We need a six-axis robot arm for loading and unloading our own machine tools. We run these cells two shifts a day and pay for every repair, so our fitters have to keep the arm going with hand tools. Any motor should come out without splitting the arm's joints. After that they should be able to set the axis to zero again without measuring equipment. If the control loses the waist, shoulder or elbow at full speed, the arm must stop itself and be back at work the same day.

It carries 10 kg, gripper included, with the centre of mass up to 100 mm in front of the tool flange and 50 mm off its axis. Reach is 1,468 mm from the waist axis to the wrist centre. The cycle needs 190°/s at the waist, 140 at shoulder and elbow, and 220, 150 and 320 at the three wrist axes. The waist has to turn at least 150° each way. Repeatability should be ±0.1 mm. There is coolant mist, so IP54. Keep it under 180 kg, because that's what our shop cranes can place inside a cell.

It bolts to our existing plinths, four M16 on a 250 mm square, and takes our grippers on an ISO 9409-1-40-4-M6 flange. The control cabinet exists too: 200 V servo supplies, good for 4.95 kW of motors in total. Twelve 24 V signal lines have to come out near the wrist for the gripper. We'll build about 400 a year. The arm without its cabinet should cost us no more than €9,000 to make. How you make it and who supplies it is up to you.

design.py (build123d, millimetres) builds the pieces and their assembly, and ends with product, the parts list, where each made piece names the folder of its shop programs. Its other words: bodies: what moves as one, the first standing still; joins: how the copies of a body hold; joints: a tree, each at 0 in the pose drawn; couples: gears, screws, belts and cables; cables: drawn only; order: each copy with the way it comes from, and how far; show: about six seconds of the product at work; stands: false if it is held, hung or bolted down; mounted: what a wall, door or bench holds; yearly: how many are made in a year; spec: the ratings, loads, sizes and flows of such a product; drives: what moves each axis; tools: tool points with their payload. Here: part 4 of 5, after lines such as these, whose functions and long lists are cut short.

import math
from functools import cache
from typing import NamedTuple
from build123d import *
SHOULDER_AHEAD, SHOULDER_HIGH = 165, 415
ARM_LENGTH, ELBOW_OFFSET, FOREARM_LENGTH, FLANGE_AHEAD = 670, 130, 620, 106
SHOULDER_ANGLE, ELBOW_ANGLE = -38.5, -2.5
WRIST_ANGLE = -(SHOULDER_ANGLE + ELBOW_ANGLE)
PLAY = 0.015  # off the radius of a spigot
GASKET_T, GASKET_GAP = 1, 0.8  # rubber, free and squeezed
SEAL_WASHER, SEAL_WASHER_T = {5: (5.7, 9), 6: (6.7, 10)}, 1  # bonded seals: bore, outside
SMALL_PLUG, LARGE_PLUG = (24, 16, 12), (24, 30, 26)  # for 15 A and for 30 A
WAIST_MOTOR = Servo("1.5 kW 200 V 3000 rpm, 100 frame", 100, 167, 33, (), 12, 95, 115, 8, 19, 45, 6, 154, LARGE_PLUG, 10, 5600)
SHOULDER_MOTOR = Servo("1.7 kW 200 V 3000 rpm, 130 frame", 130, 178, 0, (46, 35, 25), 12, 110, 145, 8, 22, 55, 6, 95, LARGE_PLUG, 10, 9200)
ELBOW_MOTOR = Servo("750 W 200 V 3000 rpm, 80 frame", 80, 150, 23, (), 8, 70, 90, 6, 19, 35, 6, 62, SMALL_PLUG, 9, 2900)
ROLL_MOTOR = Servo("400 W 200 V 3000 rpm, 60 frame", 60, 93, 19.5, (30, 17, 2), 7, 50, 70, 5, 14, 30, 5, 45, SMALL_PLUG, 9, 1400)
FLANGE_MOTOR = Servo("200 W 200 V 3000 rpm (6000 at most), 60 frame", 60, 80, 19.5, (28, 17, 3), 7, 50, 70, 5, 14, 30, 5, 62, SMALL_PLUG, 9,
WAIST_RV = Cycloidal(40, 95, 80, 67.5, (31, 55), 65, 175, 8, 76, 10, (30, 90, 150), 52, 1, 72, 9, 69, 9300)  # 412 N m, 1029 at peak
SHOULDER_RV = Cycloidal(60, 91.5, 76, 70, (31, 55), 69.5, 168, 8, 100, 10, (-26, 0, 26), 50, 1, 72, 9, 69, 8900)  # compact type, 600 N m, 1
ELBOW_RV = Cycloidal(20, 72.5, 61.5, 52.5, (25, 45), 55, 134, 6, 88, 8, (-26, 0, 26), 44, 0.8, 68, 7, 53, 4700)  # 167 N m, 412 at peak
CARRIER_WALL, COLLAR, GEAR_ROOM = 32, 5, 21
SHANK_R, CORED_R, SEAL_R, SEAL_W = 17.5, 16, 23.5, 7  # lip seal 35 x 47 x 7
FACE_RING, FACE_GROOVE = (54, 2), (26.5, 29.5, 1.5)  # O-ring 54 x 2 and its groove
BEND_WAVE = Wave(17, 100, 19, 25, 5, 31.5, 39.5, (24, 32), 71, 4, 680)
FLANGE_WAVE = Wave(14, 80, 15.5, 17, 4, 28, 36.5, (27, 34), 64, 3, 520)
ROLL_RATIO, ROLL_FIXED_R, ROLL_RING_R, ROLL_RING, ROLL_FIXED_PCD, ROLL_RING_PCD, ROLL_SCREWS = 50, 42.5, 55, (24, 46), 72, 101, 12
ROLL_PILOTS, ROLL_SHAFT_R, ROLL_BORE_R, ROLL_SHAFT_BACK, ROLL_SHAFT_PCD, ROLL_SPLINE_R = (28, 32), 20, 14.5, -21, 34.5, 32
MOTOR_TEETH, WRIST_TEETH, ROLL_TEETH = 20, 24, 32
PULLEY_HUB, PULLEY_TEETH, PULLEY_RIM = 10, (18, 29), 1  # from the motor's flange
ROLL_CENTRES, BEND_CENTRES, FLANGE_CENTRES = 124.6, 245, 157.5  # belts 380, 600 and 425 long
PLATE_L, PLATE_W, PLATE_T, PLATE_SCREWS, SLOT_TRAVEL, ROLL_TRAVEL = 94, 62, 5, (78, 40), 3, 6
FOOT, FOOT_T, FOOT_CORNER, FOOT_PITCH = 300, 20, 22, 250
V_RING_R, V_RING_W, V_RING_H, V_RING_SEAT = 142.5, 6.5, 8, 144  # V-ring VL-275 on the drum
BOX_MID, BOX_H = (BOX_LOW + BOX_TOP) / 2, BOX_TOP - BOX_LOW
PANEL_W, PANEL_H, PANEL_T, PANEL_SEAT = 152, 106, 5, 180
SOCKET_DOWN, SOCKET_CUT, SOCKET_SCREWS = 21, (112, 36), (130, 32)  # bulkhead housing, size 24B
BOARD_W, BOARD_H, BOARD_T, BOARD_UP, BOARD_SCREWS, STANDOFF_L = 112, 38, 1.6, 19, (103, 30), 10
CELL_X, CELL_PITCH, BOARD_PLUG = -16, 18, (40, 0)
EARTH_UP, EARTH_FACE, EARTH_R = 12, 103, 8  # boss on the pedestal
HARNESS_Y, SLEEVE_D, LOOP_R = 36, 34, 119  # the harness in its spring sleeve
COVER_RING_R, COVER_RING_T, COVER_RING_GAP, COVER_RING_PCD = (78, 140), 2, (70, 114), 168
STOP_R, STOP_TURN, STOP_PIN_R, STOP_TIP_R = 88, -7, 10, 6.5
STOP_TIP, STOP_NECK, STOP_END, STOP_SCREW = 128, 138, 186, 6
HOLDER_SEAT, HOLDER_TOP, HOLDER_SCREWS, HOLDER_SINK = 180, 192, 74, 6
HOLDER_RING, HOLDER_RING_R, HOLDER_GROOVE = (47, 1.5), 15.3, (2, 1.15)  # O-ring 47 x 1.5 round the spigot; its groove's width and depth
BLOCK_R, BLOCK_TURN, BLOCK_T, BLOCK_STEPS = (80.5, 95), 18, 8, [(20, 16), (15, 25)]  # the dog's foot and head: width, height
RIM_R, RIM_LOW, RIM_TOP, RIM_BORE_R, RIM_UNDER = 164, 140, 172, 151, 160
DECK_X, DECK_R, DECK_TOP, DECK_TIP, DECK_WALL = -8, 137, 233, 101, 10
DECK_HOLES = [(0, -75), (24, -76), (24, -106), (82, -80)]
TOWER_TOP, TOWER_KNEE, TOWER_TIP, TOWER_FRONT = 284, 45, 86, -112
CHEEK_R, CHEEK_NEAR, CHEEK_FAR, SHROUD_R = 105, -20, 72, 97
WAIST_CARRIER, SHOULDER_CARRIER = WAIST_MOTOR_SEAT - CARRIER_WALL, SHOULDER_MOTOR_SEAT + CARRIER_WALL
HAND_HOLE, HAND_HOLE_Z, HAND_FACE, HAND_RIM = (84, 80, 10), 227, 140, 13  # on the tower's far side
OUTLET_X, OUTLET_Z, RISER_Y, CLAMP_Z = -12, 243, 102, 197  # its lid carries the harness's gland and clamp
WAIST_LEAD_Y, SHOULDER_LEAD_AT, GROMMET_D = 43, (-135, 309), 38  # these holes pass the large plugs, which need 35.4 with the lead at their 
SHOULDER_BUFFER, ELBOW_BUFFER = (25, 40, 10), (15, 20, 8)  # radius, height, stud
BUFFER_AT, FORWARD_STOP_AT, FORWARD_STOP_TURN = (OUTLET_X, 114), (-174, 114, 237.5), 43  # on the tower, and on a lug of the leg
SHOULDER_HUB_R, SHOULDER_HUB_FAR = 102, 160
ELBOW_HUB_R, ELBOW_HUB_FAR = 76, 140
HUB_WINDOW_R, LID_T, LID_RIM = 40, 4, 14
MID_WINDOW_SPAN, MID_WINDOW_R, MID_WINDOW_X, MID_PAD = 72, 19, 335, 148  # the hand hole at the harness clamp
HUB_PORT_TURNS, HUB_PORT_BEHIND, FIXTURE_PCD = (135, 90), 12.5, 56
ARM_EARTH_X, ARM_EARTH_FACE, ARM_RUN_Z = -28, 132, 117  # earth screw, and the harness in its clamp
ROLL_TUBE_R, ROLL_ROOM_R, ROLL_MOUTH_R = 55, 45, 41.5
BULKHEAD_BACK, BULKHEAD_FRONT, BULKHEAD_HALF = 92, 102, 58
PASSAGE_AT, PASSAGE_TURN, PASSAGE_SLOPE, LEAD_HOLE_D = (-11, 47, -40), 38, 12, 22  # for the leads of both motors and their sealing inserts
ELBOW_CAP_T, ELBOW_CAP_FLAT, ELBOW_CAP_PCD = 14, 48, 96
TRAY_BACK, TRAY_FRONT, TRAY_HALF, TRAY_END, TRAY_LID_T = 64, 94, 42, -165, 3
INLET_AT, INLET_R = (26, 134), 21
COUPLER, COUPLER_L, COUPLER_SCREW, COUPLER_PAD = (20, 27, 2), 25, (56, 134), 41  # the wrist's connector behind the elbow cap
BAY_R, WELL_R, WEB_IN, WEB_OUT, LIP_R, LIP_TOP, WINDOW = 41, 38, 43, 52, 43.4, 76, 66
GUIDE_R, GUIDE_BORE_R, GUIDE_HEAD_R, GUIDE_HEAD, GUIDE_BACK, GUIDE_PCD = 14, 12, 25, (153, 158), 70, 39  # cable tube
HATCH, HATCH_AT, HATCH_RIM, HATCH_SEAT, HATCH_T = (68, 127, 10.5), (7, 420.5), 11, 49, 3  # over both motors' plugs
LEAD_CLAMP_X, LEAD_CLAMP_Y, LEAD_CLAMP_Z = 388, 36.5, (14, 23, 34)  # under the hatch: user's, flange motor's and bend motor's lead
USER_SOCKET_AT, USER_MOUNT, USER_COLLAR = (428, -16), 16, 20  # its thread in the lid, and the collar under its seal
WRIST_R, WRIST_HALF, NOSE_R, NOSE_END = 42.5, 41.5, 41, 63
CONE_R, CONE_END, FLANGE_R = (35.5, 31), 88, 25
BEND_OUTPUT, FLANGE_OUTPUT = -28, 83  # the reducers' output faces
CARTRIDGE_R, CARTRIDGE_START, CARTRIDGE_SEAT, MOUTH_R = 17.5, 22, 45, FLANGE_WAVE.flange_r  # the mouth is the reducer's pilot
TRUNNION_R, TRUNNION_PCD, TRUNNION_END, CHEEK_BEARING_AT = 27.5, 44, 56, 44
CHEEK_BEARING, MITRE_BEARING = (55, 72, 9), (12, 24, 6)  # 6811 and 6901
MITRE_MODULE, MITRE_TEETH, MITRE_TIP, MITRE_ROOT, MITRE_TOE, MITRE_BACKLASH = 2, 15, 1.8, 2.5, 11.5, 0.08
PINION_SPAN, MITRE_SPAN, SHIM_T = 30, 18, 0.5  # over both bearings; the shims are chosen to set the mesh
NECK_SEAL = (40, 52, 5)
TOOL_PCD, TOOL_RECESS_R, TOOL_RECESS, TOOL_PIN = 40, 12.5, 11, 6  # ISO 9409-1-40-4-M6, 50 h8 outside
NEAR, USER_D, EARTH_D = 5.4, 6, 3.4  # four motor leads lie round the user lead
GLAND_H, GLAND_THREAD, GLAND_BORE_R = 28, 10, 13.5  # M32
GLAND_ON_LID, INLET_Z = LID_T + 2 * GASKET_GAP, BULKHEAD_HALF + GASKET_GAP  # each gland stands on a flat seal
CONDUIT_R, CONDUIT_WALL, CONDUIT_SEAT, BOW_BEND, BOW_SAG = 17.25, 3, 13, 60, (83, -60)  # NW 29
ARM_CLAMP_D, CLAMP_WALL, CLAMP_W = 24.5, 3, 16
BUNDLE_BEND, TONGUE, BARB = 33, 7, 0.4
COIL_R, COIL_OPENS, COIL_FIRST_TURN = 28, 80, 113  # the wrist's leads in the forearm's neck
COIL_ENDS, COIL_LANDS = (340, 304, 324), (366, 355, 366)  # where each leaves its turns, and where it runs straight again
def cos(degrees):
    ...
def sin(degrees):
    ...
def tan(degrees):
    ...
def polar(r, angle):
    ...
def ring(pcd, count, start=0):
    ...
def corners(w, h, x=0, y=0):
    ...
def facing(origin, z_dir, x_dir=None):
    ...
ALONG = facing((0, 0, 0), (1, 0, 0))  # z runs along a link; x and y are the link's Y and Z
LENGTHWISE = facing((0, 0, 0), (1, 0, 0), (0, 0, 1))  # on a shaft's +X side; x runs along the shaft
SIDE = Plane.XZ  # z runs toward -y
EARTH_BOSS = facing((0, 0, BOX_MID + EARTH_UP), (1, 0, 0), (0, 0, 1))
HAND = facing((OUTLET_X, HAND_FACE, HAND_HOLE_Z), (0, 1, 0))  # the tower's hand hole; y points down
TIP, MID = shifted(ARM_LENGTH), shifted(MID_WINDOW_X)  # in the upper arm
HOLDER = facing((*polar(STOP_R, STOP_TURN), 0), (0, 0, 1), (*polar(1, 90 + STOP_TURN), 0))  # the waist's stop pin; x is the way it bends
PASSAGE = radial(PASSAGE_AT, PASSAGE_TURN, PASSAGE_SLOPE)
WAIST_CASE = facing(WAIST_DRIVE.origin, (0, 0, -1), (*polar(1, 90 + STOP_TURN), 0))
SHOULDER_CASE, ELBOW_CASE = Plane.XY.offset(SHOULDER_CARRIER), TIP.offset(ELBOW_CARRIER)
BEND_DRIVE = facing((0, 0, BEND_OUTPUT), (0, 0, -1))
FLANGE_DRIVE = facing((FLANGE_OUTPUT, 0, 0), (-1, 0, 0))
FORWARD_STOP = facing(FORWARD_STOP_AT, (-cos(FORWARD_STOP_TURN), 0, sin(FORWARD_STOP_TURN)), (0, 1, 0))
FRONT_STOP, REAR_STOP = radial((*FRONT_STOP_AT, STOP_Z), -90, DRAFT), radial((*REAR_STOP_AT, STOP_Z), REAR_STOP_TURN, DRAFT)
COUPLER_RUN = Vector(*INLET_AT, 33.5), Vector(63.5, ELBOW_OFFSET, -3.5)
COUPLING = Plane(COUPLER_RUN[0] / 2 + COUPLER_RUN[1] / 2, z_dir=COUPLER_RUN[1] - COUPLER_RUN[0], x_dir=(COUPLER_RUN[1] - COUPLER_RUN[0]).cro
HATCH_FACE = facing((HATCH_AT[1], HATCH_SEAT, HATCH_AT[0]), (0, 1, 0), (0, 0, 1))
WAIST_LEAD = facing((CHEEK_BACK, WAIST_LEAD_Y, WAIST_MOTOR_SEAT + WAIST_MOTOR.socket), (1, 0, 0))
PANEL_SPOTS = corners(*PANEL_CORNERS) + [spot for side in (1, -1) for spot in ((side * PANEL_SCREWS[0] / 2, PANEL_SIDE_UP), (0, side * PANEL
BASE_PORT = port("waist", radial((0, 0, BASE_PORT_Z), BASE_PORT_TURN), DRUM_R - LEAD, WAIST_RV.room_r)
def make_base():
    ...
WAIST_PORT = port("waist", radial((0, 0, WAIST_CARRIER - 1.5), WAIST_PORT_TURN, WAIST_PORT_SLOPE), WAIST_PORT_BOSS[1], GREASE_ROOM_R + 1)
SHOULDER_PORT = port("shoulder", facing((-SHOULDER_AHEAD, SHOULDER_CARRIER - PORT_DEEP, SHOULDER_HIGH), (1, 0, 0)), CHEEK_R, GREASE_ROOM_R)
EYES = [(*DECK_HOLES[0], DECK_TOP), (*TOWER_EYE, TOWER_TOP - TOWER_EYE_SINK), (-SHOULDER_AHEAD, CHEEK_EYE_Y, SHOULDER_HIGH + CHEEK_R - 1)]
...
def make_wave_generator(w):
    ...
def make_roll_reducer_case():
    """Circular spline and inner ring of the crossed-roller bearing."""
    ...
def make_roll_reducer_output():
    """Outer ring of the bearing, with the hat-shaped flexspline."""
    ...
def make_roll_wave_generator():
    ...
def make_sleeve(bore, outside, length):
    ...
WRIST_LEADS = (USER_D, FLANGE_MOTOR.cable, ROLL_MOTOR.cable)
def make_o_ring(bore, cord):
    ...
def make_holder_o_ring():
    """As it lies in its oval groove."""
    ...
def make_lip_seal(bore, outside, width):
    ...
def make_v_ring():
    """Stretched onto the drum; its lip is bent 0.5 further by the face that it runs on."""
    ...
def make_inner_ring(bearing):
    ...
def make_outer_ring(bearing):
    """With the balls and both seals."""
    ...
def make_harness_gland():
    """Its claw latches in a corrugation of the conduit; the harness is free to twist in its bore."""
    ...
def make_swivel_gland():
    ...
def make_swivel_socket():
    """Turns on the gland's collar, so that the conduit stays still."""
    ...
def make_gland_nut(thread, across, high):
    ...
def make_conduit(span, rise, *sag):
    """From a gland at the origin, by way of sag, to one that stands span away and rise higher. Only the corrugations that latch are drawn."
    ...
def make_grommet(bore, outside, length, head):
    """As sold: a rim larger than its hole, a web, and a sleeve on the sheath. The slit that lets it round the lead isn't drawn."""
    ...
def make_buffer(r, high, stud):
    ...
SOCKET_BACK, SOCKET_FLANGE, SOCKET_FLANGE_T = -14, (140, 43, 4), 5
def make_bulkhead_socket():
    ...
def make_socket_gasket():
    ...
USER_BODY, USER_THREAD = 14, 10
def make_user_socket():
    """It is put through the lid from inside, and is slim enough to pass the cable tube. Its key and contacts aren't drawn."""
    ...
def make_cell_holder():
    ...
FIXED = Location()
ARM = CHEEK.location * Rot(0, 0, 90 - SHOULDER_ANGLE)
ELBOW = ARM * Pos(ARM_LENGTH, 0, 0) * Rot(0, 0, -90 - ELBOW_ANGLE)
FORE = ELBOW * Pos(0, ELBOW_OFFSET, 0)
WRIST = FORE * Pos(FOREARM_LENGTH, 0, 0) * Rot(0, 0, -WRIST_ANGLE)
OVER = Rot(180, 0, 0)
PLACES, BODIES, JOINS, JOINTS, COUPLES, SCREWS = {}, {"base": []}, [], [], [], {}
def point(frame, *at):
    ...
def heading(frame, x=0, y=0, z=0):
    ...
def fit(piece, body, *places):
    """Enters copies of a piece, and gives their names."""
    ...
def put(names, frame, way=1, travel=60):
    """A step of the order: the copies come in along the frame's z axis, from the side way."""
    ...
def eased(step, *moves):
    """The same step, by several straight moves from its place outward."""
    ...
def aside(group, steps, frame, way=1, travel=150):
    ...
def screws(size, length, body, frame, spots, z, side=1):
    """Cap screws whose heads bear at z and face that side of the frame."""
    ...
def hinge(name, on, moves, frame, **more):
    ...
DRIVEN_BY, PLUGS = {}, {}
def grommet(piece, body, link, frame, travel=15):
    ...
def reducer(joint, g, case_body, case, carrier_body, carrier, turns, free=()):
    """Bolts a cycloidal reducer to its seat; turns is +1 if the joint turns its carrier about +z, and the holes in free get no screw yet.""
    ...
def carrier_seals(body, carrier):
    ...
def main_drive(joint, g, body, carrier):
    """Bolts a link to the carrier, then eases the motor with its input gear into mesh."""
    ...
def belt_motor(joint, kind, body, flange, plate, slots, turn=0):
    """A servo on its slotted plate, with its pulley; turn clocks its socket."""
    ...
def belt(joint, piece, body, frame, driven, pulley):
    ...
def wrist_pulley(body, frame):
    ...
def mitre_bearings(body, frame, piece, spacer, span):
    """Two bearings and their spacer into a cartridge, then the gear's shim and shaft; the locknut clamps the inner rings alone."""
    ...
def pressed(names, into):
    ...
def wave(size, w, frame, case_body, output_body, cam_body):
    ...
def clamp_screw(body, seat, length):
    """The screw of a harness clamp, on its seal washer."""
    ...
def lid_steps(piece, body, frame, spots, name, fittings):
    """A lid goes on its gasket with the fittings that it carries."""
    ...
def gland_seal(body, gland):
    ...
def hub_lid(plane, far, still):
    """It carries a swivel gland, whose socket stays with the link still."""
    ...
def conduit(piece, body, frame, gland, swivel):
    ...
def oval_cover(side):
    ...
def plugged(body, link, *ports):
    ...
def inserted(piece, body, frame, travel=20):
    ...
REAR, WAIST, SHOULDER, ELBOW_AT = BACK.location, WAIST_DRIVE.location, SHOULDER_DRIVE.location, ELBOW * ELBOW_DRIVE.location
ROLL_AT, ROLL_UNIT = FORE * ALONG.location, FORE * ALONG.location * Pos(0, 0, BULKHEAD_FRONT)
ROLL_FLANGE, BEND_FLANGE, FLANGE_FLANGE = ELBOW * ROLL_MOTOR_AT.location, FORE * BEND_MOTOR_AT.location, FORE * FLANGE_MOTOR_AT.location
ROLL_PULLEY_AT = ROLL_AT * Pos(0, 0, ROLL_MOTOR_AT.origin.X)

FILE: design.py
BEND_UNIT, BEND_FIXED, NOSE, FLANGE_UNIT = WRIST * BEND_DRIVE.location, FORE * BEND_CASE.location, WRIST * ALONG.location, WRIST * FLANGE_DRIVE.location
PANEL = REAR * Pos(0, 0, PANEL_SEAT + GASKET_GAP)
BOARD = PANEL * Pos(0, BOARD_UP, PANEL_T - STANDOFF_L) * Rot(0, 180, 0)
OUTLET_Y, ARM_LID, HATCH_LID_AT = HAND_FACE + GLAND_ON_LID, ARM * MID.location * Pos(0, 0, MID_PAD), FORE * HATCH_FACE.offset(GASKET_GAP).location
STOP = HOLDER.location
EARTH = EARTH_BOSS.offset(EARTH_FACE).location
CHEEK_SEAT, PINION = WRIST * Pos(0, 0, CHEEK_BEARING_AT), WRIST * Rot(0, 0, 9 * 360 / MITRE_TEETH)
MITRE = NOSE * Rot(0, 0, 90 + 180 / MITRE_TEETH)
BLOCK, ARM_EARTH = Pos(0, 0, WAIST_CARRIER - WAIST_RV.flange[0]) * Rot(0, 0, 180 + STOP_TURN), ARM * Pos(ARM_EARTH_X, 0, ARM_EARTH_FACE)
TRAY_LID = ROLL_AT * Pos(0, 0, TRAY_FRONT)
# The conduits arch from a gland on the link that stays to a swivel on the joint's axis.
SHOULDER_GLAND, ELBOW_GLAND = (far + GLAND_ON_LID for far in (SHOULDER_HUB_FAR, ELBOW_HUB_FAR))
TO_SHOULDER, TO_ELBOW = Vector(-SHOULDER_AHEAD - OUTLET_X, 0, SHOULDER_HIGH - OUTLET_Z), -Vector(INLET_AT)
SHOULDER_ARCH, ELBOW_ARCH = (TO_SHOULDER.length, SHOULDER_GLAND - OUTLET_Y, BOW_SAG), (TO_ELBOW.length, ELBOW_GLAND - INLET_Z)
INLET = ELBOW * facing((*INLET_AT, INLET_Z), (0, 0, 1), tuple(TO_ELBOW)).location
OUTLET = facing((OUTLET_X, OUTLET_Y, OUTLET_Z), (0, 1, 0), tuple(TO_SHOULDER)).location


def travel(low, high, now):
    return {"range": [low - now, high - now]}


hinge("waist", "base", "turntable", WAIST * OVER, **travel(-170, 170, 0))
hinge("shoulder", "turntable", "upper arm", SHOULDER * OVER, **travel(-100, 140, SHOULDER_ANGLE))
hinge("elbow", "upper arm", "elbow", ELBOW_AT * OVER, **travel(-135, 80, ELBOW_ANGLE))
hinge("forearm roll", "elbow", "forearm", ROLL_UNIT, **travel(-170, 170, 0))
hinge("wrist bend", "forearm", "wrist", BEND_UNIT, **travel(-130, 130, WRIST_ANGLE))
hinge("flange roll", "wrist", "flange", NOSE * Pos(0, 0, FLANGE_OUTPUT), **travel(-360, 360, 0))
hinge("roll input", "elbow", "roll input", ROLL_UNIT)
hinge("bend input", "forearm", "bend input", BEND_FIXED * Pos(0, 0, BEND_WAVE.flange[1]))
hinge("mitre gear", "wrist", "mitre gear", NOSE * Pos(0, 0, CARTRIDGE_START))
hinge("mitre pinion", "wrist", "mitre pinion", WRIST * Pos(0, 0, CARTRIDGE_START))
COUPLES += [
    {"follows": "roll input", "drive": "forearm roll", "ratio": -ROLL_RATIO, "between": ["Roll wave generator-1", "Roll reducer flexspline-1"], "unit": True},
    {"follows": "bend input", "drive": "wrist bend", "ratio": -BEND_WAVE.ratio, "between": ["Bend wave generator-1", "Bend reducer flexspline-1"], "unit": True},
    {"follows": "mitre gear", "drive": "flange roll", "ratio": -FLANGE_WAVE.ratio, "between": ["Flange wave generator-1", "Flange reducer flexspline-1"], "unit": True},
    {"follows": "mitre pinion", "drive": "mitre gear", "ratio": -1, "between": ["Mitre pinion-1", "Mitre gear-1"]},
]


def seal_steps(body, link, carrier):
    seal, o_ring = carrier_seals(body, carrier)
    return [put(pressed(seal, link), carrier, 1, 20), put(o_ring, carrier, 1, 20)]


def fixture_plugs(rv, case):
    return put(fit("Grease plug", "upper arm", *[ARM * case.location * Pos(*spot, rv.length + GEAR_ROOM + 10) for spot in ring(FIXTURE_PCD, 2, 90)]), ARM, 1, 20)


# Cap screws are class 12.9. Every screw, set screw and plug goes in with medium thread locker, which also seals its thread;
# machined joints that have no gasket or O-ring are closed with flange sealant. Neither is listed
# Only the oval covers' screws go in dry and have a nylon patch, since thread locker cracks ABS
# The arm's harness, from the bulkhead socket to the wrist's connector, and the wrist's harness are each made and tested on a
# board. The first is fed in at the connector box and drawn up through the tower's hand hole; its large plugs go out through holes
# of 38. Its other leads pass the conduits with bare crimped contacts, those of axes 3 and 4 go out through holes of 22, and slit
# grommets close all four holes. The second is fed through the cable tube from the elbow cap, and taken up at the forearm's hatch.
# Only then are the contacts latched into the four small plugs and the wrist's socket, and both harnesses tested again. Cables
# have no steps in the order, and neither has filling the reducers or greasing the sleeve
ORDER = [
    # base and axis 1
    {"put": fit("Base", "base", FIXED)},
    *plugged("base", FIXED, BASE_PORT),
    *reducer("waist", WAIST_GEAR, "base", WAIST_CASE.location, "turntable", WAIST, -1, (11, 12)),
    inserted("Stop block", "base", BLOCK, 50),
    screws(8, 50, "base", BLOCK, BLOCK_SPOTS, BLOCK_T),
    put(pressed(fit("Waist seal", "base", Pos(0, 0, V_RING_SEAT)), "Base-1"), FIXED, 1, 20),
    *aside("turntable", [
        {"put": fit("Turntable", "turntable", FIXED)},
        *seal_steps("turntable", "Turntable-1", WAIST),
        *seal_steps("turntable", "Turntable-1", SHOULDER),
        *plugged("turntable", FIXED, WAIST_PORT, SHOULDER_PORT),
        put(fit("Cover ring", "turntable", Pos(0, 0, RIM_UNDER - COVER_RING_T)), FIXED, -1, 40),
        screws(4, 8, "turntable", FIXED, COVER_RING_SPOTS, RIM_UNDER - COVER_RING_T, -1),
        inserted("Shoulder buffer", "turntable", Pos(*BUFFER_AT, TOWER_TOP)),
        inserted("Shoulder buffer", "turntable", FORWARD_STOP.location),
        *[inserted("Painted plug M10" if k else "Thread plug M10", "turntable", Pos(x, y, top - 2), 15) for k, (x, y, top) in enumerate(EYES)],
        put(fit("Thread plug M5", "turntable", *[Pos(*spot, DECK_TOP - 2) for spot in DECK_HOLES[1:]]), FIXED, 1, 15),
    ], FIXED, 1, 80),
    *[grommet("Grommet", "turntable", "Turntable-1", at) for at in (WAIST_LEAD.location, SIDE.location * Pos(*SHOULDER_LEAD_AT, -CHEEK_NEAR))],
    *lid_steps("Tower", "turntable", HAND.location, TOWER_LID_SPOTS, "tower lid", [
        gland_seal("turntable", OUTLET),
        inserted("Harness gland", "turntable", OUTLET),
        inserted("Gland nut", "turntable", HAND.location * Pos(0, HAND_HOLE_Z - OUTLET_Z, GASKET_GAP) * OVER),
        put(fit("Harness clamp", "turntable", Pos(OUTLET_X, RISER_Y, CLAMP_Z)), HAND.location, -1, 20),
        *clamp_screw("turntable", HAND.location * Pos(0, HAND_HOLE_Z - CLAMP_Z, GASKET_GAP + LID_T), 12),
    ]),
    *main_drive("waist", WAIST_GEAR, "turntable", WAIST),
    *aside("waist stop", [
        {"put": fit("Stop holder", "turntable", STOP)},
        put(fit("Holder O-ring", "turntable", STOP * Pos(0, 0, HOLDER_SEAT + HOLDER_GROOVE[1] / 2)), FIXED, -1, 30),
        put(fit("Stop pin", "turntable", STOP), FIXED, -1, 40),
        inserted("Seal washer M6", "turntable", STOP * Pos(0, 0, HOLDER_TOP)),
        screws(STOP_SCREW, 16, "turntable", STOP, [(0, 0)], HOLDER_TOP + SEAL_WASHER_T),
    ], FIXED, 1, 120),
    screws(8, 16, "turntable", STOP, HOLDER_SPOTS, HOLDER_TOP - HOLDER_SINK),
    # upper arm with axes 2 and 3
    *aside("upper arm", [
        {"put": fit("Upper arm", "upper arm", ARM)},
        *reducer("shoulder", SHOULDER_GEAR, "upper arm", ARM * SHOULDER_CASE.location, "turntable", SHOULDER, 1),
        *reducer("elbow", ELBOW_GEAR, "upper arm", ARM * ELBOW_CASE.location, "elbow", ELBOW_AT, -1),
        *plugged("upper arm", ARM, *HUB_PORTS),
        *[fixture_plugs(rv, case) for _, _, rv, case, _, _ in HUBS],
        inserted("Earth lug", "upper arm", ARM_EARTH, 40),
        screws(5, 10, "upper arm", ARM_EARTH, [(0, 0)], 1),
    ], SHOULDER, 1, 180),
    *main_drive("shoulder", SHOULDER_GEAR, "turntable", SHOULDER),
    *hub_lid(*HUB_WINDOWS[0], "turntable"),
    conduit("Shoulder conduit", "turntable", OUTLET, "Harness gland-1", "Swivel socket-1"),
    # the harness is lifted into the long hand hole, where the lid's clamp is shut round it
    *lid_steps("Arm", "upper arm", ARM_LID, ARM_LID_SPOTS, "middle lid", [
        put(fit("Arm clamp", "upper arm", ARM * ALONG.location * Pos(0, ARM_RUN_Z, MID_WINDOW_X)), ARM, -1, 20),
        *clamp_screw("upper arm", ARM_LID * Pos(0, 0, GASKET_GAP + LID_T), 12),
    ]),
    *hub_lid(*HUB_WINDOWS[1], "elbow"),
    *aside("elbow", [
        {"put": fit("Elbow housing", "elbow", ELBOW)},
        *seal_steps("elbow", "Elbow housing-1", ELBOW_AT),
        grommet("Lead seal", "elbow", "Elbow housing-1", ELBOW * PASSAGE.location * Pos(0, 0, 31) * OVER, 40),
        grommet("Lead seal", "elbow", "Elbow housing-1", ELBOW * Pos(*INLET_AT, 1.5 - ROLL_TUBE_R) * OVER),
        *plugged("elbow", ELBOW, ELBOW_PORT),
        gland_seal("elbow", INLET),
        inserted("Harness gland", "elbow", INLET),
        *[inserted("Elbow buffer", "elbow", ELBOW * face.location) for face in (FRONT_STOP, REAR_STOP)],
    ], ELBOW_AT, -1, 150),
    *main_drive("elbow", ELBOW_GEAR, "elbow", ELBOW_AT),
    conduit("Elbow conduit", "elbow", INLET, "Harness gland-2", "Swivel socket-2"),

    # forearm and axis 4
    *aside("forearm", [
        {"put": fit("Forearm", "forearm", FORE)},
        put(fit("Cable tube", "forearm", ROLL_AT), ROLL_AT, -1, 70),
        put(fit("Tube screw", "forearm", *[ROLL_AT * Pos(*spot, GUIDE_HEAD[0] + 0.09) * OVER for spot in ring(GUIDE_PCD, 3)]), ROLL_AT, -1, 15),
        put(wave("Roll", None, ROLL_UNIT, "elbow", "forearm", "roll input"), ROLL_AT, -1, 100),
        screws(4, 30, "forearm", ROLL_UNIT, ROLL_RING_SPOTS, ROLL_RING[0], -1),
    ], ROLL_AT, 1, 60),
    screws(4, 16, "elbow", ROLL_AT, ROLL_FIXED_SPOTS, BULKHEAD_BACK + 2, -1),
    put(fit("Belt housing", "elbow", FORE), FORE, -1, 40),
    screws(6, 100, "elbow", FORE, TRAY_BOLT_SPOTS, -BULKHEAD_HALF - TRAY_BOLT_GRIP, -1),
    *belt_motor("forearm roll", "400 W", "elbow", ROLL_FLANGE, "Roll motor plate", ROLL_PLATE_SLOTS, 90),
    # The belt goes in through the open housing, over the motor pulley's rim and round the tube's end. The large pulley
    # then enters its slack loop teeth first, and the motor is drawn back on its slots. To change the belt, the wrist's leads
    # are unplugged behind the elbow cap and the belt is passed over their plug.
    belt("forearm roll", "Roll belt", "elbow", ROLL_FLANGE, "roll input", "Roll pulley-1"),
    put(fit("Roll pulley", "roll input", ROLL_PULLEY_AT), ROLL_AT, -1, 100),
    screws(3, 10, "roll input", ROLL_PULLEY_AT, ring(ROLL_SHAFT_PCD, 6), PULLEY_TEETH[0] - PULLEY_RIM, -1),
    inserted("Belt lid", "elbow", TRAY_LID),
    put(fit("Lid screw", "elbow", *[TRAY_LID * Pos(*spot, TRAY_LID_T - 0.09) for spot in TRAY_LID_SPOTS]), TRAY_LID, 1, 12),
    eased(put(fit("Wrist socket", "elbow", ELBOW), ELBOW), (heading(ELBOW, z=-1), 14), (heading(ELBOW, x=-1), 100)),
    *clamp_screw("elbow", ELBOW * Pos(*COUPLER_SCREW, BULKHEAD_HALF), 25),
    eased(put(fit("Wrist plug", "elbow", ELBOW), ELBOW), (heading(ELBOW * COUPLING.location, z=1), TONGUE + 0.5), (heading(ELBOW, z=-1), 22), (heading(ELBOW, x=-1), 100)),
    put(fit("Elbow cap", "elbow", ROLL_AT), ROLL_AT, -1, 30),
    screws(4, 16, "elbow", ROLL_AT, ring(ELBOW_CAP_PCD, 4, 45), 5 - ELBOW_CAP_T, -1),
    # wrist with axes 5 and 6
    put(fit("Wrist housing", "wrist", WRIST), ROLL_AT, 1, 120),
    *aside("bend reducer", [
        {"put": fit("Bend reducer case", "forearm", BEND_FIXED) + fit("Bend reducer flexspline", "wrist", BEND_UNIT) + fit("Bend wave generator", "bend input", BEND_FIXED)},
        *wrist_pulley("bend input", BEND_FIXED * Pos(0, 0, WEB_OUT + BEND_OUTPUT)),
    ], BEND_UNIT, 1, 60),
    screws(4, 16, "forearm", BEND_FIXED, ring(BEND_WAVE.case_pcd, 8, 22.5), BEND_WAVE.flange[1]),
    screws(5, 12, "wrist", BEND_UNIT, ring(BEND_WAVE.output_pcd, 6, 30), BEND_OUTPUT + CARTRIDGE_START, -1),
    *aside("mitre cartridge", [{"put": fit("Mitre cartridge", "wrist", NOSE)}, *mitre_bearings("mitre gear", MITRE, "Mitre gear", "Gear spacer", MITRE_SPAN)], NOSE, 1, 70),
    put(fit("Flange reducer case", "wrist", FLANGE_UNIT) + fit("Flange reducer flexspline", "flange", FLANGE_UNIT)
        + fit("Flange wave generator", "mitre gear", MITRE * Pos(0, 0, FLANGE_OUTPUT) * OVER), NOSE, 1, 40),
    screws(END_SCREW, 10, "mitre gear", MITRE, [(0, 0)], CAM_FACE),
    screws(3, 16, "wrist", NOSE, ring(FLANGE_WAVE.case_pcd, 8, 22.5), FLANGE_CASE_FRONT),
    put(fit("Nose cap", "wrist", NOSE), NOSE, 1, 40),
    *[inserted("Nose set screw", "wrist", WRIST * plane.location * Pos(0, 0, MOUTH_R - 2 * PLAY + 4), 8) for plane in NOSE_SCREWS],
    put(pressed(fit("Flange seal", "wrist", NOSE * Pos(0, 0, CONE_END) * OVER), "Nose cap-1"), NOSE, 1, 15),
    put(fit("Tool flange", "flange", NOSE), NOSE, 1, 20),
    screws(4, 20, "flange", NOSE, ring(FLANGE_WAVE.output_pcd, 6), FLANGE_AHEAD - TOOL_RECESS),
    *aside("trunnion", [
        {"put": fit("Trunnion", "wrist", WRIST)},
        put(fit("Cheek bearing outer ring", "forearm", CHEEK_SEAT) + pressed(fit("Cheek bearing inner ring", "wrist", CHEEK_SEAT), "Trunnion-1"), WRIST, -1, 40),
        *mitre_bearings("mitre pinion", PINION, "Mitre pinion", "Pinion spacer", PINION_SPAN),
        inserted("Key", "mitre pinion", PINION * LENGTHWISE.location * Pos(*PINION_KEYSEAT.at, PINION_KEYSEAT.z1), 10),
    ], WRIST, 1, 80),
    screws(4, 20, "wrist", WRIST, ring(TRUNNION_PCD, 6, 30), WRIST_HALF + TRUNNION_GRIP),
    (PINION_PULLEY := wrist_pulley("mitre pinion", PINION * Pos(0, 0, WEB_OUT)))[0],
    eased(PINION_PULLEY[1], (heading(PINION, x=1), 30), (heading(PINION, z=1), 40)),  # the hexagon key lies along the belt well
    inserted("Wrist grease plug", "wrist", NOSE * Pos(0, 0, 1 - WRIST_R) * OVER, 12),
    *belt_motor("wrist bend", "400 W", "forearm", BEND_FLANGE, "Wrist motor plate", corners(*PLATE_SCREWS), 90),
    *belt_motor("flange roll", "200 W", "forearm", FLANGE_FLANGE, "Wrist motor plate", corners(*PLATE_SCREWS), -90),
    # both plugs are pushed on through the open hatch, where the clamp is also shut; its screw goes in from outside
    put(fit("Lead clamp", "forearm", FORE), HATCH_LID_AT, 1, 30),
    inserted("Hatch gasket", "forearm", HATCH_LID_AT * Pos(0, 0, -(GASKET_GAP + GASKET_T) / 2)),
    *aside("hatch lid", [
        {"put": fit("Hatch lid", "forearm", HATCH_LID_AT)},
        put(fit("Socket seal", "forearm", HATCH_LID_AT * Pos(*USER_SPOT, -(GASKET_GAP + GASKET_T) / 2)), HATCH_LID_AT, -1, 20),
        put(fit("User socket", "forearm", HATCH_LID_AT * Pos(*USER_SPOT, -GASKET_GAP)), HATCH_LID_AT, -1, 20),
        inserted("Socket nut", "forearm", HATCH_LID_AT * Pos(*USER_SPOT, HATCH_T)),
    ], HATCH_LID_AT, 1, 40),
    put(fit("Hatch screw", "forearm", *[HATCH_LID_AT * Pos(*spot, HATCH_T - 0.09) for spot in HATCH_SPOTS]), HATCH_LID_AT, 1, 15),
    *clamp_screw("forearm", HATCH_LID_AT * Pos(*LEAD_CLAMP_SPOT, HATCH_T), 10),
    belt("wrist bend", "Bend belt", "forearm", BEND_FLANGE * Rot(0, 0, 180), "bend input", "Wrist pulley-1"),
    # the mitre pinion turns about axis 5, so this motor also follows the wrist's bend; the couple leaves that share out
    belt("flange roll", "Flange belt", "forearm", FLANGE_FLANGE * Rot(0, 0, 180), "mitre pinion", "Wrist pulley-2"),
    *oval_cover(-1),
    *oval_cover(1),
    # connector panel
    inserted("Earth lug", "base", EARTH, 120),
    screws(5, 10, "base", EARTH, [(0, 0)], 1),
    put(fit("Panel gasket", "base", REAR * Pos(0, 0, PANEL_SEAT + (GASKET_GAP - GASKET_T) / 2)), REAR, 1, 40),
    *aside("connector panel", [
        {"put": fit("Connector panel", "base", PANEL)},
        put(pressed(fit("Standoff", "base", *[PANEL * Pos(*spot, PANEL_T) * OVER for spot in BOARD_SPOTS]), "Connector panel-1"), PANEL, 1, 15),
        inserted("Socket gasket", "base", PANEL * Pos(0, -SOCKET_DOWN, PANEL_T + (GASKET_GAP - GASKET_T) / 2)),
        inserted("Bulkhead socket", "base", PANEL * Pos(0, -SOCKET_DOWN, PANEL_T + GASKET_GAP), 50),
        screws(4, 10, "base", PANEL, SOCKET_SPOTS, PANEL_T + GASKET_GAP + SOCKET_FLANGE_T),
        inserted("Battery board", "base", BOARD),
        screws(3, 6, "base", BOARD, corners(*BOARD_SCREWS), BOARD_T),
        put(fit("Cell holder", "base", *[BOARD * Pos(CELL_X, side * CELL_PITCH / 2, BOARD_T) for side in (1, -1)]), BOARD, 1, 20),
        put(fit("Backup cell", "base", *[BOARD * Pos(CELL_X - 25.15, side * CELL_PITCH / 2, BOARD_T + 8.5) * Rot(0, 90, 0) for side in (1, -1)]), BOARD, 1, 20),
    ], REAR, 1, 70),
    screws(4, 12, "base", PANEL, PANEL_SPOTS, PANEL_T),
]
JOINS += [[f"Cell holder-{k}", "Battery board-1", "solder"] for k in (1, 2)] + [[f"Backup cell-{k}", f"Cell holder-{k}", "snap"] for k in (1, 2)]
JOINS += [["Cheek bearing outer ring-1", "Forearm-1", "glue"], ["Wrist plug-1", "Wrist socket-1", "snap"]]


# ================================================================ harness; it runs inside and on the far side
# In the base the harness lies in a greased spring sleeve, clamped at both ends, whose bend rolls round the pedestal at half
# the waist's turn. Wound of 2.5 wire at a pitch of 8 (EI 28700 N mm2), it presses its runs apart with 15 N, against the
# trough's floor and the cover ring. The upper run rests on the shelf, so that 315 mm and 4 N of it hang free at most.
# Further up the harness twists between its anchors, and is laid straight at mid range; loose cores bear 360 degrees a metre.
#   Axis 2, from the tower's clamp to the upper arm's: 120 degrees on 800 mm, 150 a metre
#   Axis 3, from there to the elbow's inlet, where the motors' leads part: 108 degrees on 640 mm, 170 a metre
#   Axis 4, from the wrist's connector to the clamp under the hatch, with two loose turns in the neck: 170 degrees on 540 mm, 315 a metre
LOOP_LOW, LOOP_TOP, LOOP_TURN = FOOT_T + SLEEVE_D / 2 + 0.2, RIM_UNDER - COVER_RING_T - SLEEVE_D / 2 - 0.2, -130
RISER_BEND, CLOSING, LANE = 47, 75, 35.5
SOCKET_X, SOCKET_Z = PANEL_SEAT + 2 * GASKET_GAP + PANEL_T + SOCKET_BACK, BOX_MID - SOCKET_DOWN


def bent(body, frame, spots, radius):
    """Stations (body, place, direction) along straight runs that are joined by arcs."""
    spots = [s if isinstance(s, Vector) else Vector(point(frame, *s)) for s in spots]
    stations = [(body, spots[0], (spots[1] - spots[0]).normalized())]
    for a, b, c in zip(spots, spots[1:], spots[2:]):
        u, v = (b - a).normalized(), (c - b).normalized()
        half = u.get_angle(v) / 2
        reach = max(radius * tan(half), 7)
        middle = [(body, b + (v - u).normalized() * reach * tan(half / 2), (u + v).normalized())] * (half > 25)
        stations += [(body, b - u * reach, u), *middle, (body, b + v * reach, v)]
    return stations + [(body, spots[-1], (spots[-1] - spots[-2]).normalized())]


def in_trough(body, angle, z, slope, r=LOOP_R, drift=0):
    """A station of the rolling loop round the pedestal; slope 0 runs anticlockwise, 90 upward, and drift leans it outward."""
    return body, Vector(*polar(r, angle), z), (Vector(*polar(cos(slope), angle + 90), sin(slope)) + Vector(polar(drift, angle))).normalized()


def riser(slope):
    """Where the loop turns up and draws in toward its clamp."""
    share, r = slope / 90, math.hypot(OUTLET_X, RISER_Y)
    angle = math.degrees(math.atan2(RISER_Y, OUTLET_X) - RISER_BEND / r * (1 - sin(slope)))
    inward, lean = share ** 2 * (3 - 2 * share), 6 * share * (1 - share) / (RISER_BEND * math.pi / 2)
    return in_trough("turntable", angle, LOOP_TOP + RISER_BEND * (1 - cos(slope)), slope, LOOP_R + (r - LOOP_R) * inward, (r - LOOP_R) * lean)


def laid(stations, side, end_side=None):
    """Carries the bundle's side direction along the stations, twisting it to end_side between its straight ends."""
    sides, last = [], stations[0][2]
    for _, _, way in stations:
        side = side - (last + way) * (side.dot(way) / (1 + last.dot(way)))
        sides, last = sides + [side], way
    twist = math.degrees(math.atan2(side.cross(end_side).dot(last), side.dot(end_side))) if end_side else 0
    runs = [sum((b[1] - a[1]).length for a, b in zip(stations[:k], stations[1:])) for k in range(len(stations))]
    turns = [twist * min(max((run - runs[1]) / (runs[-2] - runs[1]), 0), 1) for run in runs]
    return [(*s, d * cos(turn) + s[2].cross(d) * sin(turn)) for s, d, turn in zip(stations, sides, turns)]


def handed(stations, body):
    """The last station lies in the next link's gland."""
    return [*stations[:-1], (body, *stations[-1][1:])]


def cable(d, stations):
    kept = [s for k, s in enumerate(stations) if k == 0 or (s[1] - stations[k - 1][1]).length > 1.5]
    return {"d": d, "finish": "black rubber", "through": [[body, [round(v, 2) for v in at], [round(v, 4) for v in way]] for body, at, way in kept]}


def lying(trunk, lay):
    """The stations of a lead; lay gives its place in the sleeve's round bundle, and beyond it, where the bundle closes up."""
    stations = []
    for k, (body, at, way, side) in enumerate(trunk):
        share = min((at - WAIST_LOOP[-1][1]).length / CLOSING, 1) * (k >= len(WAIST_LOOP))
        first, last = (side * u + way.cross(side) * v for u, v in (lay[0], lay[-1]))
        move = last - first
        stations.append((body, at + first + move * share ** 2 * (3 - 2 * share), (way + move * 6 * share * (1 - share) / CLOSING).normalized()))
    return stations


def branch(d, trunk, lay, body, frame, lead_out, spots):
    """A lead that lies in the bundle, runs straight on for lead_out, and goes its own way."""
    stations = lying(trunk, lay)
    _, at, way = stations[-1]
    return cable(d, stations + bent(body, frame, [at, at + way * lead_out, *spots], 3.05 * d)[1:])


def coiled(start, end):
    """A lead's loose turns in the forearm's neck: they open out from the cable tube, and close up toward the end."""
    r0, angle = math.hypot(start[1], start[2]), math.degrees(math.atan2(start[2], start[1]))

    def at(run):
        share = min(run / COIL_OPENS, 1)
        return Vector(point(FORE, start[0] + run, *polar(r0 + (COIL_R - r0) * share ** 2 * (3 - 2 * share), angle - 360 * (run / COIL_FIRST_TURN) ** 2)))

    runs = [(end - start[0]) * (k / 24) ** 0.7 for k in range(1, 25)]
    return [("forearm", at(run), (at(run + 0.5) - at(run - 0.5)).normalized()) for run in runs]


def wrist_lead(k, lay, spots):
    """From the wrist's plug through the cable tube, the neck and its place in the clamp, and on by the spots."""
    d, z, stations = WRIST_LEADS[k], LEAD_CLAMP_Z[k], lying(TUBE_TRUNK, [lay])
    turns = coiled(point(FORE.inverse(), *stations[-1][1]), COIL_ENDS[k])
    return cable(d, stations + turns + bent("forearm", FORE, [(COIL_LANDS[k], LEAD_CLAMP_Y, z), *spots], 3.05 * d))


def plug(joint, *at):
    return Vector(point(PLUGS[joint], *at))


LOOP_BEND = (LOOP_TOP - LOOP_LOW) / 2
U_ANGLE = math.degrees(LOOP_BEND / LOOP_R)
WAIST_LOOP = laid([
    *bent("base", FIXED, [(SOCKET_X, HARNESS_Y, SOCKET_Z), (LOOP_R, HARNESS_Y, SOCKET_Z), (LOOP_R, -2, SOCKET_Z)], HARNESS_Y + 2),
    *[in_trough("base", angle, LOOP_LOW, 180) for angle in range(-40, LOOP_TURN, -30)],
    *[in_trough("base", LOOP_TURN - U_ANGLE * sin(t), LOOP_LOW + LOOP_BEND * (1 - cos(t)), 180 - t) for t in range(0, 181, 45)],
    *[in_trough("turntable", angle, LOOP_TOP, 0) for angle in range(LOOP_TURN + 30, 61, 30)],
    *[riser(slope) for slope in (0, 30, 60, 90)],
    ("turntable", Vector(OUTLET_X, RISER_Y, CLAMP_Z + CLAMP_W / 2), Vector(0, 0, 1)),
], Vector(0, 0, 1), Vector(-1, 0, 0))
BOW_Y, BOW_Z = (gland + GLAND_H + BOW_BEND for gland in (SHOULDER_GLAND, ELBOW_GLAND))
LOW, HIGH = (gland - 2 - BUNDLE_BEND - more for gland, more in ((SHOULDER_GLAND, 0), (ELBOW_GLAND, 2)))
TO_OUTLET = bent("turntable", FIXED, [WAIST_LOOP[-1][1], (OUTLET_X, RISER_Y, OUTLET_Z), (OUTLET_X, OUTLET_Y + GLAND_H, OUTLET_Z)], OUTLET_Z - CLAMP_Z - CLAMP_W / 2)
SHOULDER_BOW = bent("turntable", FIXED, [TO_OUTLET[-1][1], (OUTLET_X, BOW_Y, OUTLET_Z), point(OUTLET, *BOW_SAG, BOW_Y - OUTLET_Y),
                                         *[(-SHOULDER_AHEAD, y, SHOULDER_HIGH) for y in (BOW_Y, SHOULDER_GLAND + 4)]], BOW_BEND)
THROUGH_ARM = bent("upper arm", ARM, [(0, 0, SHOULDER_GLAND + 4), (0, 0, LOW), (130, 0, LOW), (MID_WINDOW_X - 60, 0, ARM_RUN_Z), (MID_WINDOW_X + 60, 0, ARM_RUN_Z),
                                      (ARM_LENGTH - 130, 0, HIGH), (ARM_LENGTH, 0, HIGH), (ARM_LENGTH, 0, ELBOW_GLAND + 4)], BUNDLE_BEND)
ELBOW_BOW = bent("elbow", ELBOW, [(0, 0, ELBOW_GLAND + 4), (0, 0, BOW_Z), (*INLET_AT, BOW_Z), (*INLET_AT, BULKHEAD_HALF - GLAND_THREAD)], BOW_BEND)
TRUNK, HUB_END = list(WAIST_LOOP), len(WAIST_LOOP) + len(TO_OUTLET) + len(SHOULDER_BOW) - 2
for stretch, square_to in ((TO_OUTLET, None), (handed(SHOULDER_BOW, "upper arm"), heading(ARM, x=1)), (THROUGH_ARM, None), (ELBOW_BOW, heading(ELBOW, y=-1))):
    TRUNK += laid(stretch, TRUNK[-1][3], square_to and Vector(square_to))[1:]
SOCKET_END, PLUG_END = (Vector(point(ELBOW * COUPLING.location, 0, 0, side * COUPLER_L / 2)) for side in (-1, 1))
INTO_SOCKET = bent("elbow", ELBOW, [TRUNK[-1][1], tuple(COUPLER_RUN[0]), SOCKET_END], BUNDLE_BEND)
SOCKET_TRUNK = TRUNK + laid(INTO_SOCKET, TRUNK[-1][3])[1:]
THROUGH_TUBE = bent("elbow", ELBOW, [PLUG_END, tuple(COUPLER_RUN[1]), (BULKHEAD_BACK, ELBOW_OFFSET, COUPLER_RUN[1].Z)], BUNDLE_BEND)
TUBE_TRUNK = laid(THROUGH_TUBE + [("forearm", Vector(point(FORE, GUIDE_HEAD[1], 0, COUPLER_RUN[1].Z)), THROUGH_TUBE[-1][2])], SOCKET_TRUNK[-1][3])
WRIST_LAYS = [[(0, 0)], [(-8.4, -4.7), (-NEAR, -NEAR)], [(-0.4, -9.8), (NEAR, -NEAR)]]  # user's, flange motor's and bend motor's lead
USER_X, USER_Z, U_TURN = *USER_SOCKET_AT, (494, -31)
EARTH_DOWN = SOCKET_Z - EARTH_BOSS.origin.Z
EARTH_WAY = [(0, 18, 2.5), (0, 50, 2.5), (0, 50, 42), (0, -5, 42), (EARTH_DOWN, -5, 42), (EARTH_DOWN, -5, SOCKET_X - EARTH_FACE)]  # long enough to draw the panel out
GREEN_YELLOW = {"finish": "#9bb02a rubber"}

# The cabinet is left out; everything reaches it through the bulkhead socket. Each motor's lead is a bundle of loose ETFE
# cores in a braided sleeve: three phases and earth, a brake pair, and three shielded pairs (2.6 across) for the encoder's
# 5 V, its data and its backup. With 1.5 mm2 cores (2.0 across) they pack to 8.4, with thinner ones (1.6) to 7.9.
# The leads of axes 1 to 4 end outside the castings. They are round, filled servo cable with a PUR sheath, 10 or 9 across and
# rated 600 V: their plugs and the grommets seal on the sheath, and it is stripped only from 50 mm inside on.
# Those of axes 5 and 6 and the user's are broken at the wrist's connector, which has 8 contacts of 10 A and 30 of 4 A.
#   200 V, three phases, from one servo amplifier for each axis (rated / peak current, core, contact):
#     waist 8.4 / 25 A and shoulder 9.5 / 28 A, 1.5 mm2, and elbow 4.4 / 13 A, 0.75 mm2, on the nine 40 A contacts;
#     forearm roll and wrist bend 2.6 / 8 A and flange roll 1.6 / 5 A, 0.5 mm2, on nine 10 A contacts
#   24 V, 3.2 A, from the cabinet's supply through one relay for each brake: 0.8 A on axes 1 and 2, 0.4 A on the others; 12 contacts of 4 A
#   5 V, 0.1 A and a serial line from each amplifier to its absolute encoder, on the first two pairs; 24 contacts of 4 A
#   3.6 V, 0.3 mA from the two cells on the battery board, whose lead is spliced behind the socket to the third pair of all six encoders
#   24 V, 1 A on twelve user lines from the cabinet's inputs and outputs to the socket on the forearm; 12 contacts of 4 A
#   Earth, 2.5 mm2, from the socket's frame to screws of their own in the base and in the upper arm; turntable, elbow and
#     forearm are earthed through their motors' earth cores
#   The encoders' shields are earthed at the socket's frame; those of axes 5 and 6 cross the wrist's connector on a contact each
#   The stop buttons of pendant and cabinet open both torque-off inputs of all amplifiers and drop the brake relays.
CABLES = [
    # these two hang slack in the leg, so that the tower's lid can be drawn out
    branch(WAIST_MOTOR.cable, WAIST_LOOP, [(8, -5)], "turntable", FIXED, 47, [(-84, 103, 252), (-88, 10, 236), (-122, 22, 290), (-101, WAIST_LEAD_Y, WAIST_LEAD.origin.Z),
                                                                            (-47, WAIST_LEAD_Y, WAIST_LEAD.origin.Z), plug("waist", 0, -28.5, 0), plug("waist", 0, -LARGE_PLUG[1] / 2, 0)]),
    branch(SHOULDER_MOTOR.cable, WAIST_LOOP, [(8, 5)], "turntable", FIXED, 34, [(-83, 97, 236), (-88, 46, 200), (-146, 32, 226), (SHOULDER_LEAD_AT[0], 20, SHOULDER_LEAD_AT[1]), (SHOULDER_LEAD_AT[0], -34, SHOULDER_LEAD_AT[1]),
                                                                              plug("shoulder", 14, -49, 41), plug("shoulder", 0, -49, 0), plug("shoulder", 0, -LARGE_PLUG[1] / 2, 0)]),
    branch(ELBOW_MOTOR.cable, TRUNK, [(-0.4, 9.8), (NEAR, NEAR)], "elbow", ELBOW, 21, [(42, 92, 15), *[Vector(point(ELBOW * PASSAGE.location, 0, 0, s)) for s in (64, 23)],
                                                                                      plug("elbow", 0, -27, 42), plug("elbow", 0, 3, 38), plug("elbow", 0, 3, SMALL_PLUG[0] / 2)]),
    branch(ROLL_MOTOR.cable, TRUNK, [(-8.4, 4.7), (-NEAR, NEAR)], "elbow", ELBOW, 45, [(*INLET_AT, -25), (*INLET_AT, -77), plug("forearm roll", 0, -35, 4), plug("forearm roll", 0, -SMALL_PLUG[1] / 2, 4)]),
    *[cable(d, lying(SOCKET_TRUNK, lay)) for d, lay in zip(WRIST_LEADS, WRIST_LAYS)],
    # under the hatch: the user's lead dips between the motors, so that the lid lifts; the bend motor's loops round the other plug
    wrist_lead(0, WRIST_LAYS[0][-1], [(415, LEAD_CLAMP_Y, LEAD_CLAMP_Z[0]), (414, -20, LEAD_CLAMP_Z[0] + 5), (USER_X, -20, USER_Z - 2), (USER_X, 10, USER_Z), (USER_X, HATCH_SEAT - USER_BODY, USER_Z)]),
    wrist_lead(1, WRIST_LAYS[1][-1], [(415, LEAD_CLAMP_Y, LEAD_CLAMP_Z[1]), plug("flange roll", 0, SMALL_PLUG[1] / 2 + 17, 4), plug("flange roll", 0, SMALL_PLUG[1] / 2, 4)]),
    wrist_lead(2, WRIST_LAYS[2][-1], [(420, LEAD_CLAMP_Y, LEAD_CLAMP_Z[2]), (U_TURN[0], LANE, LEAD_CLAMP_Z[2]), (U_TURN[0], LANE, U_TURN[1]), (420, LANE, U_TURN[1]),
                                      plug("wrist bend", 0, SMALL_PLUG[1] / 2 + 15, 0), plug("wrist bend", 0, SMALL_PLUG[1] / 2, 0)]),
    branch(EARTH_D, TRUNK[:HUB_END], [(-12.4, 0), (-8.6, 0)], "upper arm", ARM_EARTH, 28, [(20, 38, 5), (-2, 38, 2.5), (0, 18, 2.5)]) | GREEN_YELLOW,
    cable(EARTH_D, bent("base", EARTH, EARTH_WAY, 12)) | GREEN_YELLOW,
    cable(3, bent("base", BOARD, [(*BOARD_PLUG, BOARD_T + 7), (*BOARD_PLUG, 25), (BOARD_PLUG[0] - 10, -36, 25), (BOARD_PLUG[0] - 10, -36, -SOCKET_BACK - GASKET_GAP - STANDOFF_L)], 10)),
    cable(SLEEVE_D, lying(WAIST_LOOP, [(0, 0)])) | {"finish": "zinc steel"},  # the spring sleeve; its coils aren't drawn
]


def copies(piece, shape):
    return [place * shape for place in PLACES[piece]]


if __name__ == "__main__":
    assembly = Compound(children=[
        PLACES["Base"][0] * make_base(),  # Base-1
        PLACES["Turntable"][0] * make_turntable(),  # Turntable-1
        PLACES["Upper arm"][0] * make_upper_arm(),  # Upper arm-1
        PLACES["Elbow housing"][0] * make_elbow_housing(),  # Elbow housing-1
        PLACES["Forearm"][0] * make_forearm(),  # Forearm-1
        PLACES["Wrist housing"][0] * make_wrist_housing(),  # Wrist housing-1
        *copies("Oval cover", make_oval_cover()),  # Oval cover
        *copies("Cover gasket", make_cover_gasket()),  # Cover gasket
        *copies("Hub lid", make_hub_lid()),  # Hub lid
        *copies("Hub gasket", make_hub_gasket()),  # Hub gasket
        PLACES["Arm lid"][0] * make_arm_lid(),  # Arm lid-1
        PLACES["Arm gasket"][0] * make_arm_gasket(),  # Arm gasket-1
        PLACES["Tower lid"][0] * make_tower_lid(),  # Tower lid-1
        PLACES["Tower gasket"][0] * make_tower_gasket(),  # Tower gasket-1
        PLACES["Hatch lid"][0] * make_hatch_lid(),  # Hatch lid-1
        PLACES["Hatch gasket"][0] * make_hatch_gasket(),  # Hatch gasket-1
        PLACES["Cover ring"][0] * make_cover_ring(),  # Cover ring-1
        PLACES["Stop holder"][0] * make_stop_holder(),  # Stop holder-1
        PLACES["Connector panel"][0] * make_connector_panel(),  # Connector panel-1
        PLACES["Panel gasket"][0] * make_panel_gasket(),  # Panel gasket-1
        PLACES["Battery board"][0] * make_battery_board(),  # Battery board-1
        *copies("Wrist motor plate", make_wrist_motor_plate()),  # Wrist motor plate
        PLACES["Roll motor plate"][0] * make_roll_motor_plate(),  # Roll motor plate-1
        PLACES["Belt housing"][0] * make_belt_housing(),  # Belt housing-1
        PLACES["Belt lid"][0] * make_belt_lid(),  # Belt lid-1
        PLACES["Stop pin"][0] * make_stop_pin(),  # Stop pin-1
        PLACES["Stop block"][0] * make_stop_block(),  # Stop block-1
        PLACES["Elbow cap"][0] * make_elbow_cap(),  # Elbow cap-1
        PLACES["Nose cap"][0] * make_nose_cap(),  # Nose cap-1
        PLACES["Tool flange"][0] * make_tool_flange(),  # Tool flange-1
        PLACES["Mitre cartridge"][0] * make_mitre_cartridge(),  # Mitre cartridge-1
        PLACES["Trunnion"][0] * make_trunnion(),  # Trunnion-1
        PLACES["Cable tube"][0] * make_cable_tube(),  # Cable tube-1
        PLACES["Waist input gear"][0] * make_waist_input_gear(),  # Waist input gear-1
        PLACES["Shoulder input gear"][0] * make_shoulder_input_gear(),  # Shoulder input gear-1
        PLACES["Elbow input gear"][0] * make_elbow_input_gear(),  # Elbow input gear-1
        PLACES["Mitre pinion"][0] * make_mitre_pinion(),  # Mitre pinion-1
        PLACES["Mitre gear"][0] * make_mitre_gear(),  # Mitre gear-1
        *copies("Motor pulley", make_motor_pulley()),  # Motor pulley
        *copies("Wrist pulley", make_wrist_pulley()),  # Wrist pulley
        PLACES["Roll pulley"][0] * make_roll_pulley(),  # Roll pulley-1
        PLACES["Waist motor stator"][0] * make_motor_stator(WAIST_MOTOR),  # Waist motor stator-1
        PLACES["Waist motor rotor"][0] * make_motor_rotor(WAIST_MOTOR),  # Waist motor rotor-1

        PLACES["Waist motor brake"][0] * make_motor_brake(WAIST_MOTOR),  # Waist motor brake-1
        PLACES["Waist motor encoder"][0] * make_motor_encoder(WAIST_MOTOR),  # Waist motor encoder-1
        PLACES["Shoulder motor stator"][0] * make_motor_stator(SHOULDER_MOTOR),  # Shoulder motor stator-1
        PLACES["Shoulder motor rotor"][0] * make_motor_rotor(SHOULDER_MOTOR),  # Shoulder motor rotor-1
        PLACES["Shoulder motor brake"][0] * make_motor_brake(SHOULDER_MOTOR),  # Shoulder motor brake-1
        PLACES["Shoulder motor encoder"][0] * make_motor_encoder(SHOULDER_MOTOR),  # Shoulder motor encoder-1
        PLACES["Elbow motor stator"][0] * make_motor_stator(ELBOW_MOTOR),  # Elbow motor stator-1
        PLACES["Elbow motor rotor"][0] * make_motor_rotor(ELBOW_MOTOR),  # Elbow motor rotor-1
        PLACES["Elbow motor brake"][0] * make_motor_brake(ELBOW_MOTOR),  # Elbow motor brake-1
        PLACES["Elbow motor encoder"][0] * make_motor_encoder(ELBOW_MOTOR),  # Elbow motor encoder-1
        *copies("400 W motor stator", make_motor_stator(ROLL_MOTOR)),  # 400 W motor stator
        *copies("400 W motor rotor", make_motor_rotor(ROLL_MOTOR)),  # 400 W motor rotor
        *copies("400 W motor brake", make_motor_brake(ROLL_MOTOR)),  # 400 W motor brake
        *copies("400 W motor encoder", make_motor_encoder(ROLL_MOTOR)),  # 400 W motor encoder
        PLACES["200 W motor stator"][0] * make_motor_stator(FLANGE_MOTOR),  # 200 W motor stator-1
        PLACES["200 W motor rotor"][0] * make_motor_rotor(FLANGE_MOTOR),  # 200 W motor rotor-1
        PLACES["200 W motor brake"][0] * make_motor_brake(FLANGE_MOTOR),  # 200 W motor brake-1
        PLACES["200 W motor encoder"][0] * make_motor_encoder(FLANGE_MOTOR),  # 200 W motor encoder-1
        *copies("Large plug", make_motor_plug(*LARGE_PLUG)),  # Large plug
        *copies("Small plug", make_motor_plug(*SMALL_PLUG)),  # Small plug
        PLACES["Wrist socket"][0] * make_wrist_socket(),  # Wrist socket-1
        PLACES["Wrist plug"][0] * make_wrist_plug(),  # Wrist plug-1
        PLACES["Waist reducer case"][0] * make_reducer_case(WAIST_RV),  # Waist reducer case-1
        PLACES["Waist reducer carrier"][0] * make_reducer_carrier(WAIST_RV),  # Waist reducer carrier-1
        *copies("Waist reducer disc", make_reducer_disc(WAIST_RV)),  # Waist reducer disc
        PLACES["Waist reducer O-ring"][0] * make_o_ring(2 * WAIST_RV.body_r - 3.6, 2),  # Waist reducer O-ring-1
        PLACES["Shoulder reducer case"][0] * make_reducer_case(SHOULDER_RV),  # Shoulder reducer case-1
        PLACES["Shoulder reducer carrier"][0] * make_reducer_carrier(SHOULDER_RV),  # Shoulder reducer carrier-1
        *copies("Shoulder reducer disc", make_reducer_disc(SHOULDER_RV)),  # Shoulder reducer disc
        PLACES["Shoulder reducer O-ring"][0] * make_o_ring(2 * SHOULDER_RV.body_r - 3.6, 2),  # Shoulder reducer O-ring-1
        PLACES["Elbow reducer case"][0] * make_reducer_case(ELBOW_RV),  # Elbow reducer case-1
        PLACES["Elbow reducer carrier"][0] * make_reducer_carrier(ELBOW_RV),  # Elbow reducer carrier-1
        *copies("Elbow reducer disc", make_reducer_disc(ELBOW_RV)),  # Elbow reducer disc
        PLACES["Elbow reducer O-ring"][0] * make_o_ring(2 * ELBOW_RV.body_r - 3.6, 2),  # Elbow reducer O-ring-1
        *copies("Waist reducer crank", make_reducer_crank(WAIST_GEAR)),  # Waist reducer crank
        *copies("Shoulder reducer crank", make_reducer_crank(SHOULDER_GEAR)),  # Shoulder reducer crank
        *copies("Elbow reducer crank", make_reducer_crank(ELBOW_GEAR)),  # Elbow reducer crank
        PLACES["Roll reducer case"][0] * make_roll_reducer_case(),  # Roll reducer case-1
        PLACES["Roll reducer flexspline"][0] * make_roll_reducer_output(),  # Roll reducer flexspline-1
        PLACES["Roll wave generator"][0] * make_roll_wave_generator(),  # Roll wave generator-1
        PLACES["Bend reducer case"][0] * make_wave_case(BEND_WAVE),  # Bend reducer case-1
        PLACES["Bend reducer flexspline"][0] * make_wave_output(BEND_WAVE),  # Bend reducer flexspline-1
        PLACES["Bend wave generator"][0] * make_wave_generator(BEND_WAVE),  # Bend wave generator-1
        PLACES["Flange reducer case"][0] * make_wave_case(FLANGE_WAVE),  # Flange reducer case-1
        PLACES["Flange reducer flexspline"][0] * make_wave_output(FLANGE_WAVE),  # Flange reducer flexspline-1
        PLACES["Flange wave generator"][0] * make_wave_generator(FLANGE_WAVE),  # Flange wave generator-1
        PLACES["Roll belt"][0] * make_belt(ROLL_TEETH, ROLL_CENTRES),  # Roll belt-1
        PLACES["Bend belt"][0] * make_belt(WRIST_TEETH, BEND_CENTRES),  # Bend belt-1
        PLACES["Flange belt"][0] * make_belt(WRIST_TEETH, FLANGE_CENTRES),  # Flange belt-1
        *copies("Mitre bearing inner ring", make_inner_ring(MITRE_BEARING)),  # Mitre bearing inner ring
        *copies("Mitre bearing outer ring", make_outer_ring(MITRE_BEARING)),  # Mitre bearing outer ring
        PLACES["Cheek bearing inner ring"][0] * make_inner_ring(CHEEK_BEARING),  # Cheek bearing inner ring-1
        PLACES["Cheek bearing outer ring"][0] * make_outer_ring(CHEEK_BEARING),  # Cheek bearing outer ring-1
        *copies("Input seal", make_lip_seal(2 * SHANK_R, 2 * SEAL_R, SEAL_W)),  # Input seal
        PLACES["Flange seal"][0] * make_lip_seal(*NECK_SEAL),  # Flange seal-1
        *copies("Carrier O-ring", make_o_ring(*FACE_RING)),  # Carrier O-ring
        PLACES["Holder O-ring"][0] * make_holder_o_ring(),  # Holder O-ring-1
        *copies("Gland seal", make_sleeve(32, 36, GASKET_T)),  # Gland seal
        *copies("Harness gland", make_harness_gland()),  # Harness gland
        *copies("Swivel gland", make_swivel_gland()),  # Swivel gland
        *copies("Swivel socket", make_swivel_socket()),  # Swivel socket
        *copies("Gland nut", make_gland_nut(32, 41, 5)),  # Gland nut
        PLACES["Socket nut"][0] * make_gland_nut(USER_MOUNT, 19, 3),  # Socket nut-1
        PLACES["Socket seal"][0] * make_sleeve(USER_MOUNT, USER_COLLAR, GASKET_T),  # Socket seal-1
        PLACES["Shoulder conduit"][0] * make_conduit(*SHOULDER_ARCH),  # Shoulder conduit-1
        PLACES["Elbow conduit"][0] * make_conduit(*ELBOW_ARCH),  # Elbow conduit-1
        *copies("Grommet", make_grommet(WAIST_MOTOR.cable, GROMMET_D + 1.2, DECK_WALL, True)),  # Grommet
        *copies("Lead seal", make_grommet(ROLL_MOTOR.cable, LEAD_HOLE_D + 1, 10, False)),  # Lead seal
        *copies("Shoulder buffer", make_buffer(*SHOULDER_BUFFER)),  # Shoulder buffer
        *copies("Elbow buffer", make_buffer(*ELBOW_BUFFER)),  # Elbow buffer
        PLACES["Socket gasket"][0] * make_socket_gasket(),  # Socket gasket-1
        PLACES["Waist seal"][0] * make_v_ring(),  # Waist seal-1
        PLACES["Bulkhead socket"][0] * make_bulkhead_socket(),  # Bulkhead socket-1
        PLACES["User socket"][0] * make_user_socket(),  # User socket-1
        *copies("Cell holder", make_cell_holder()),  # Cell holder
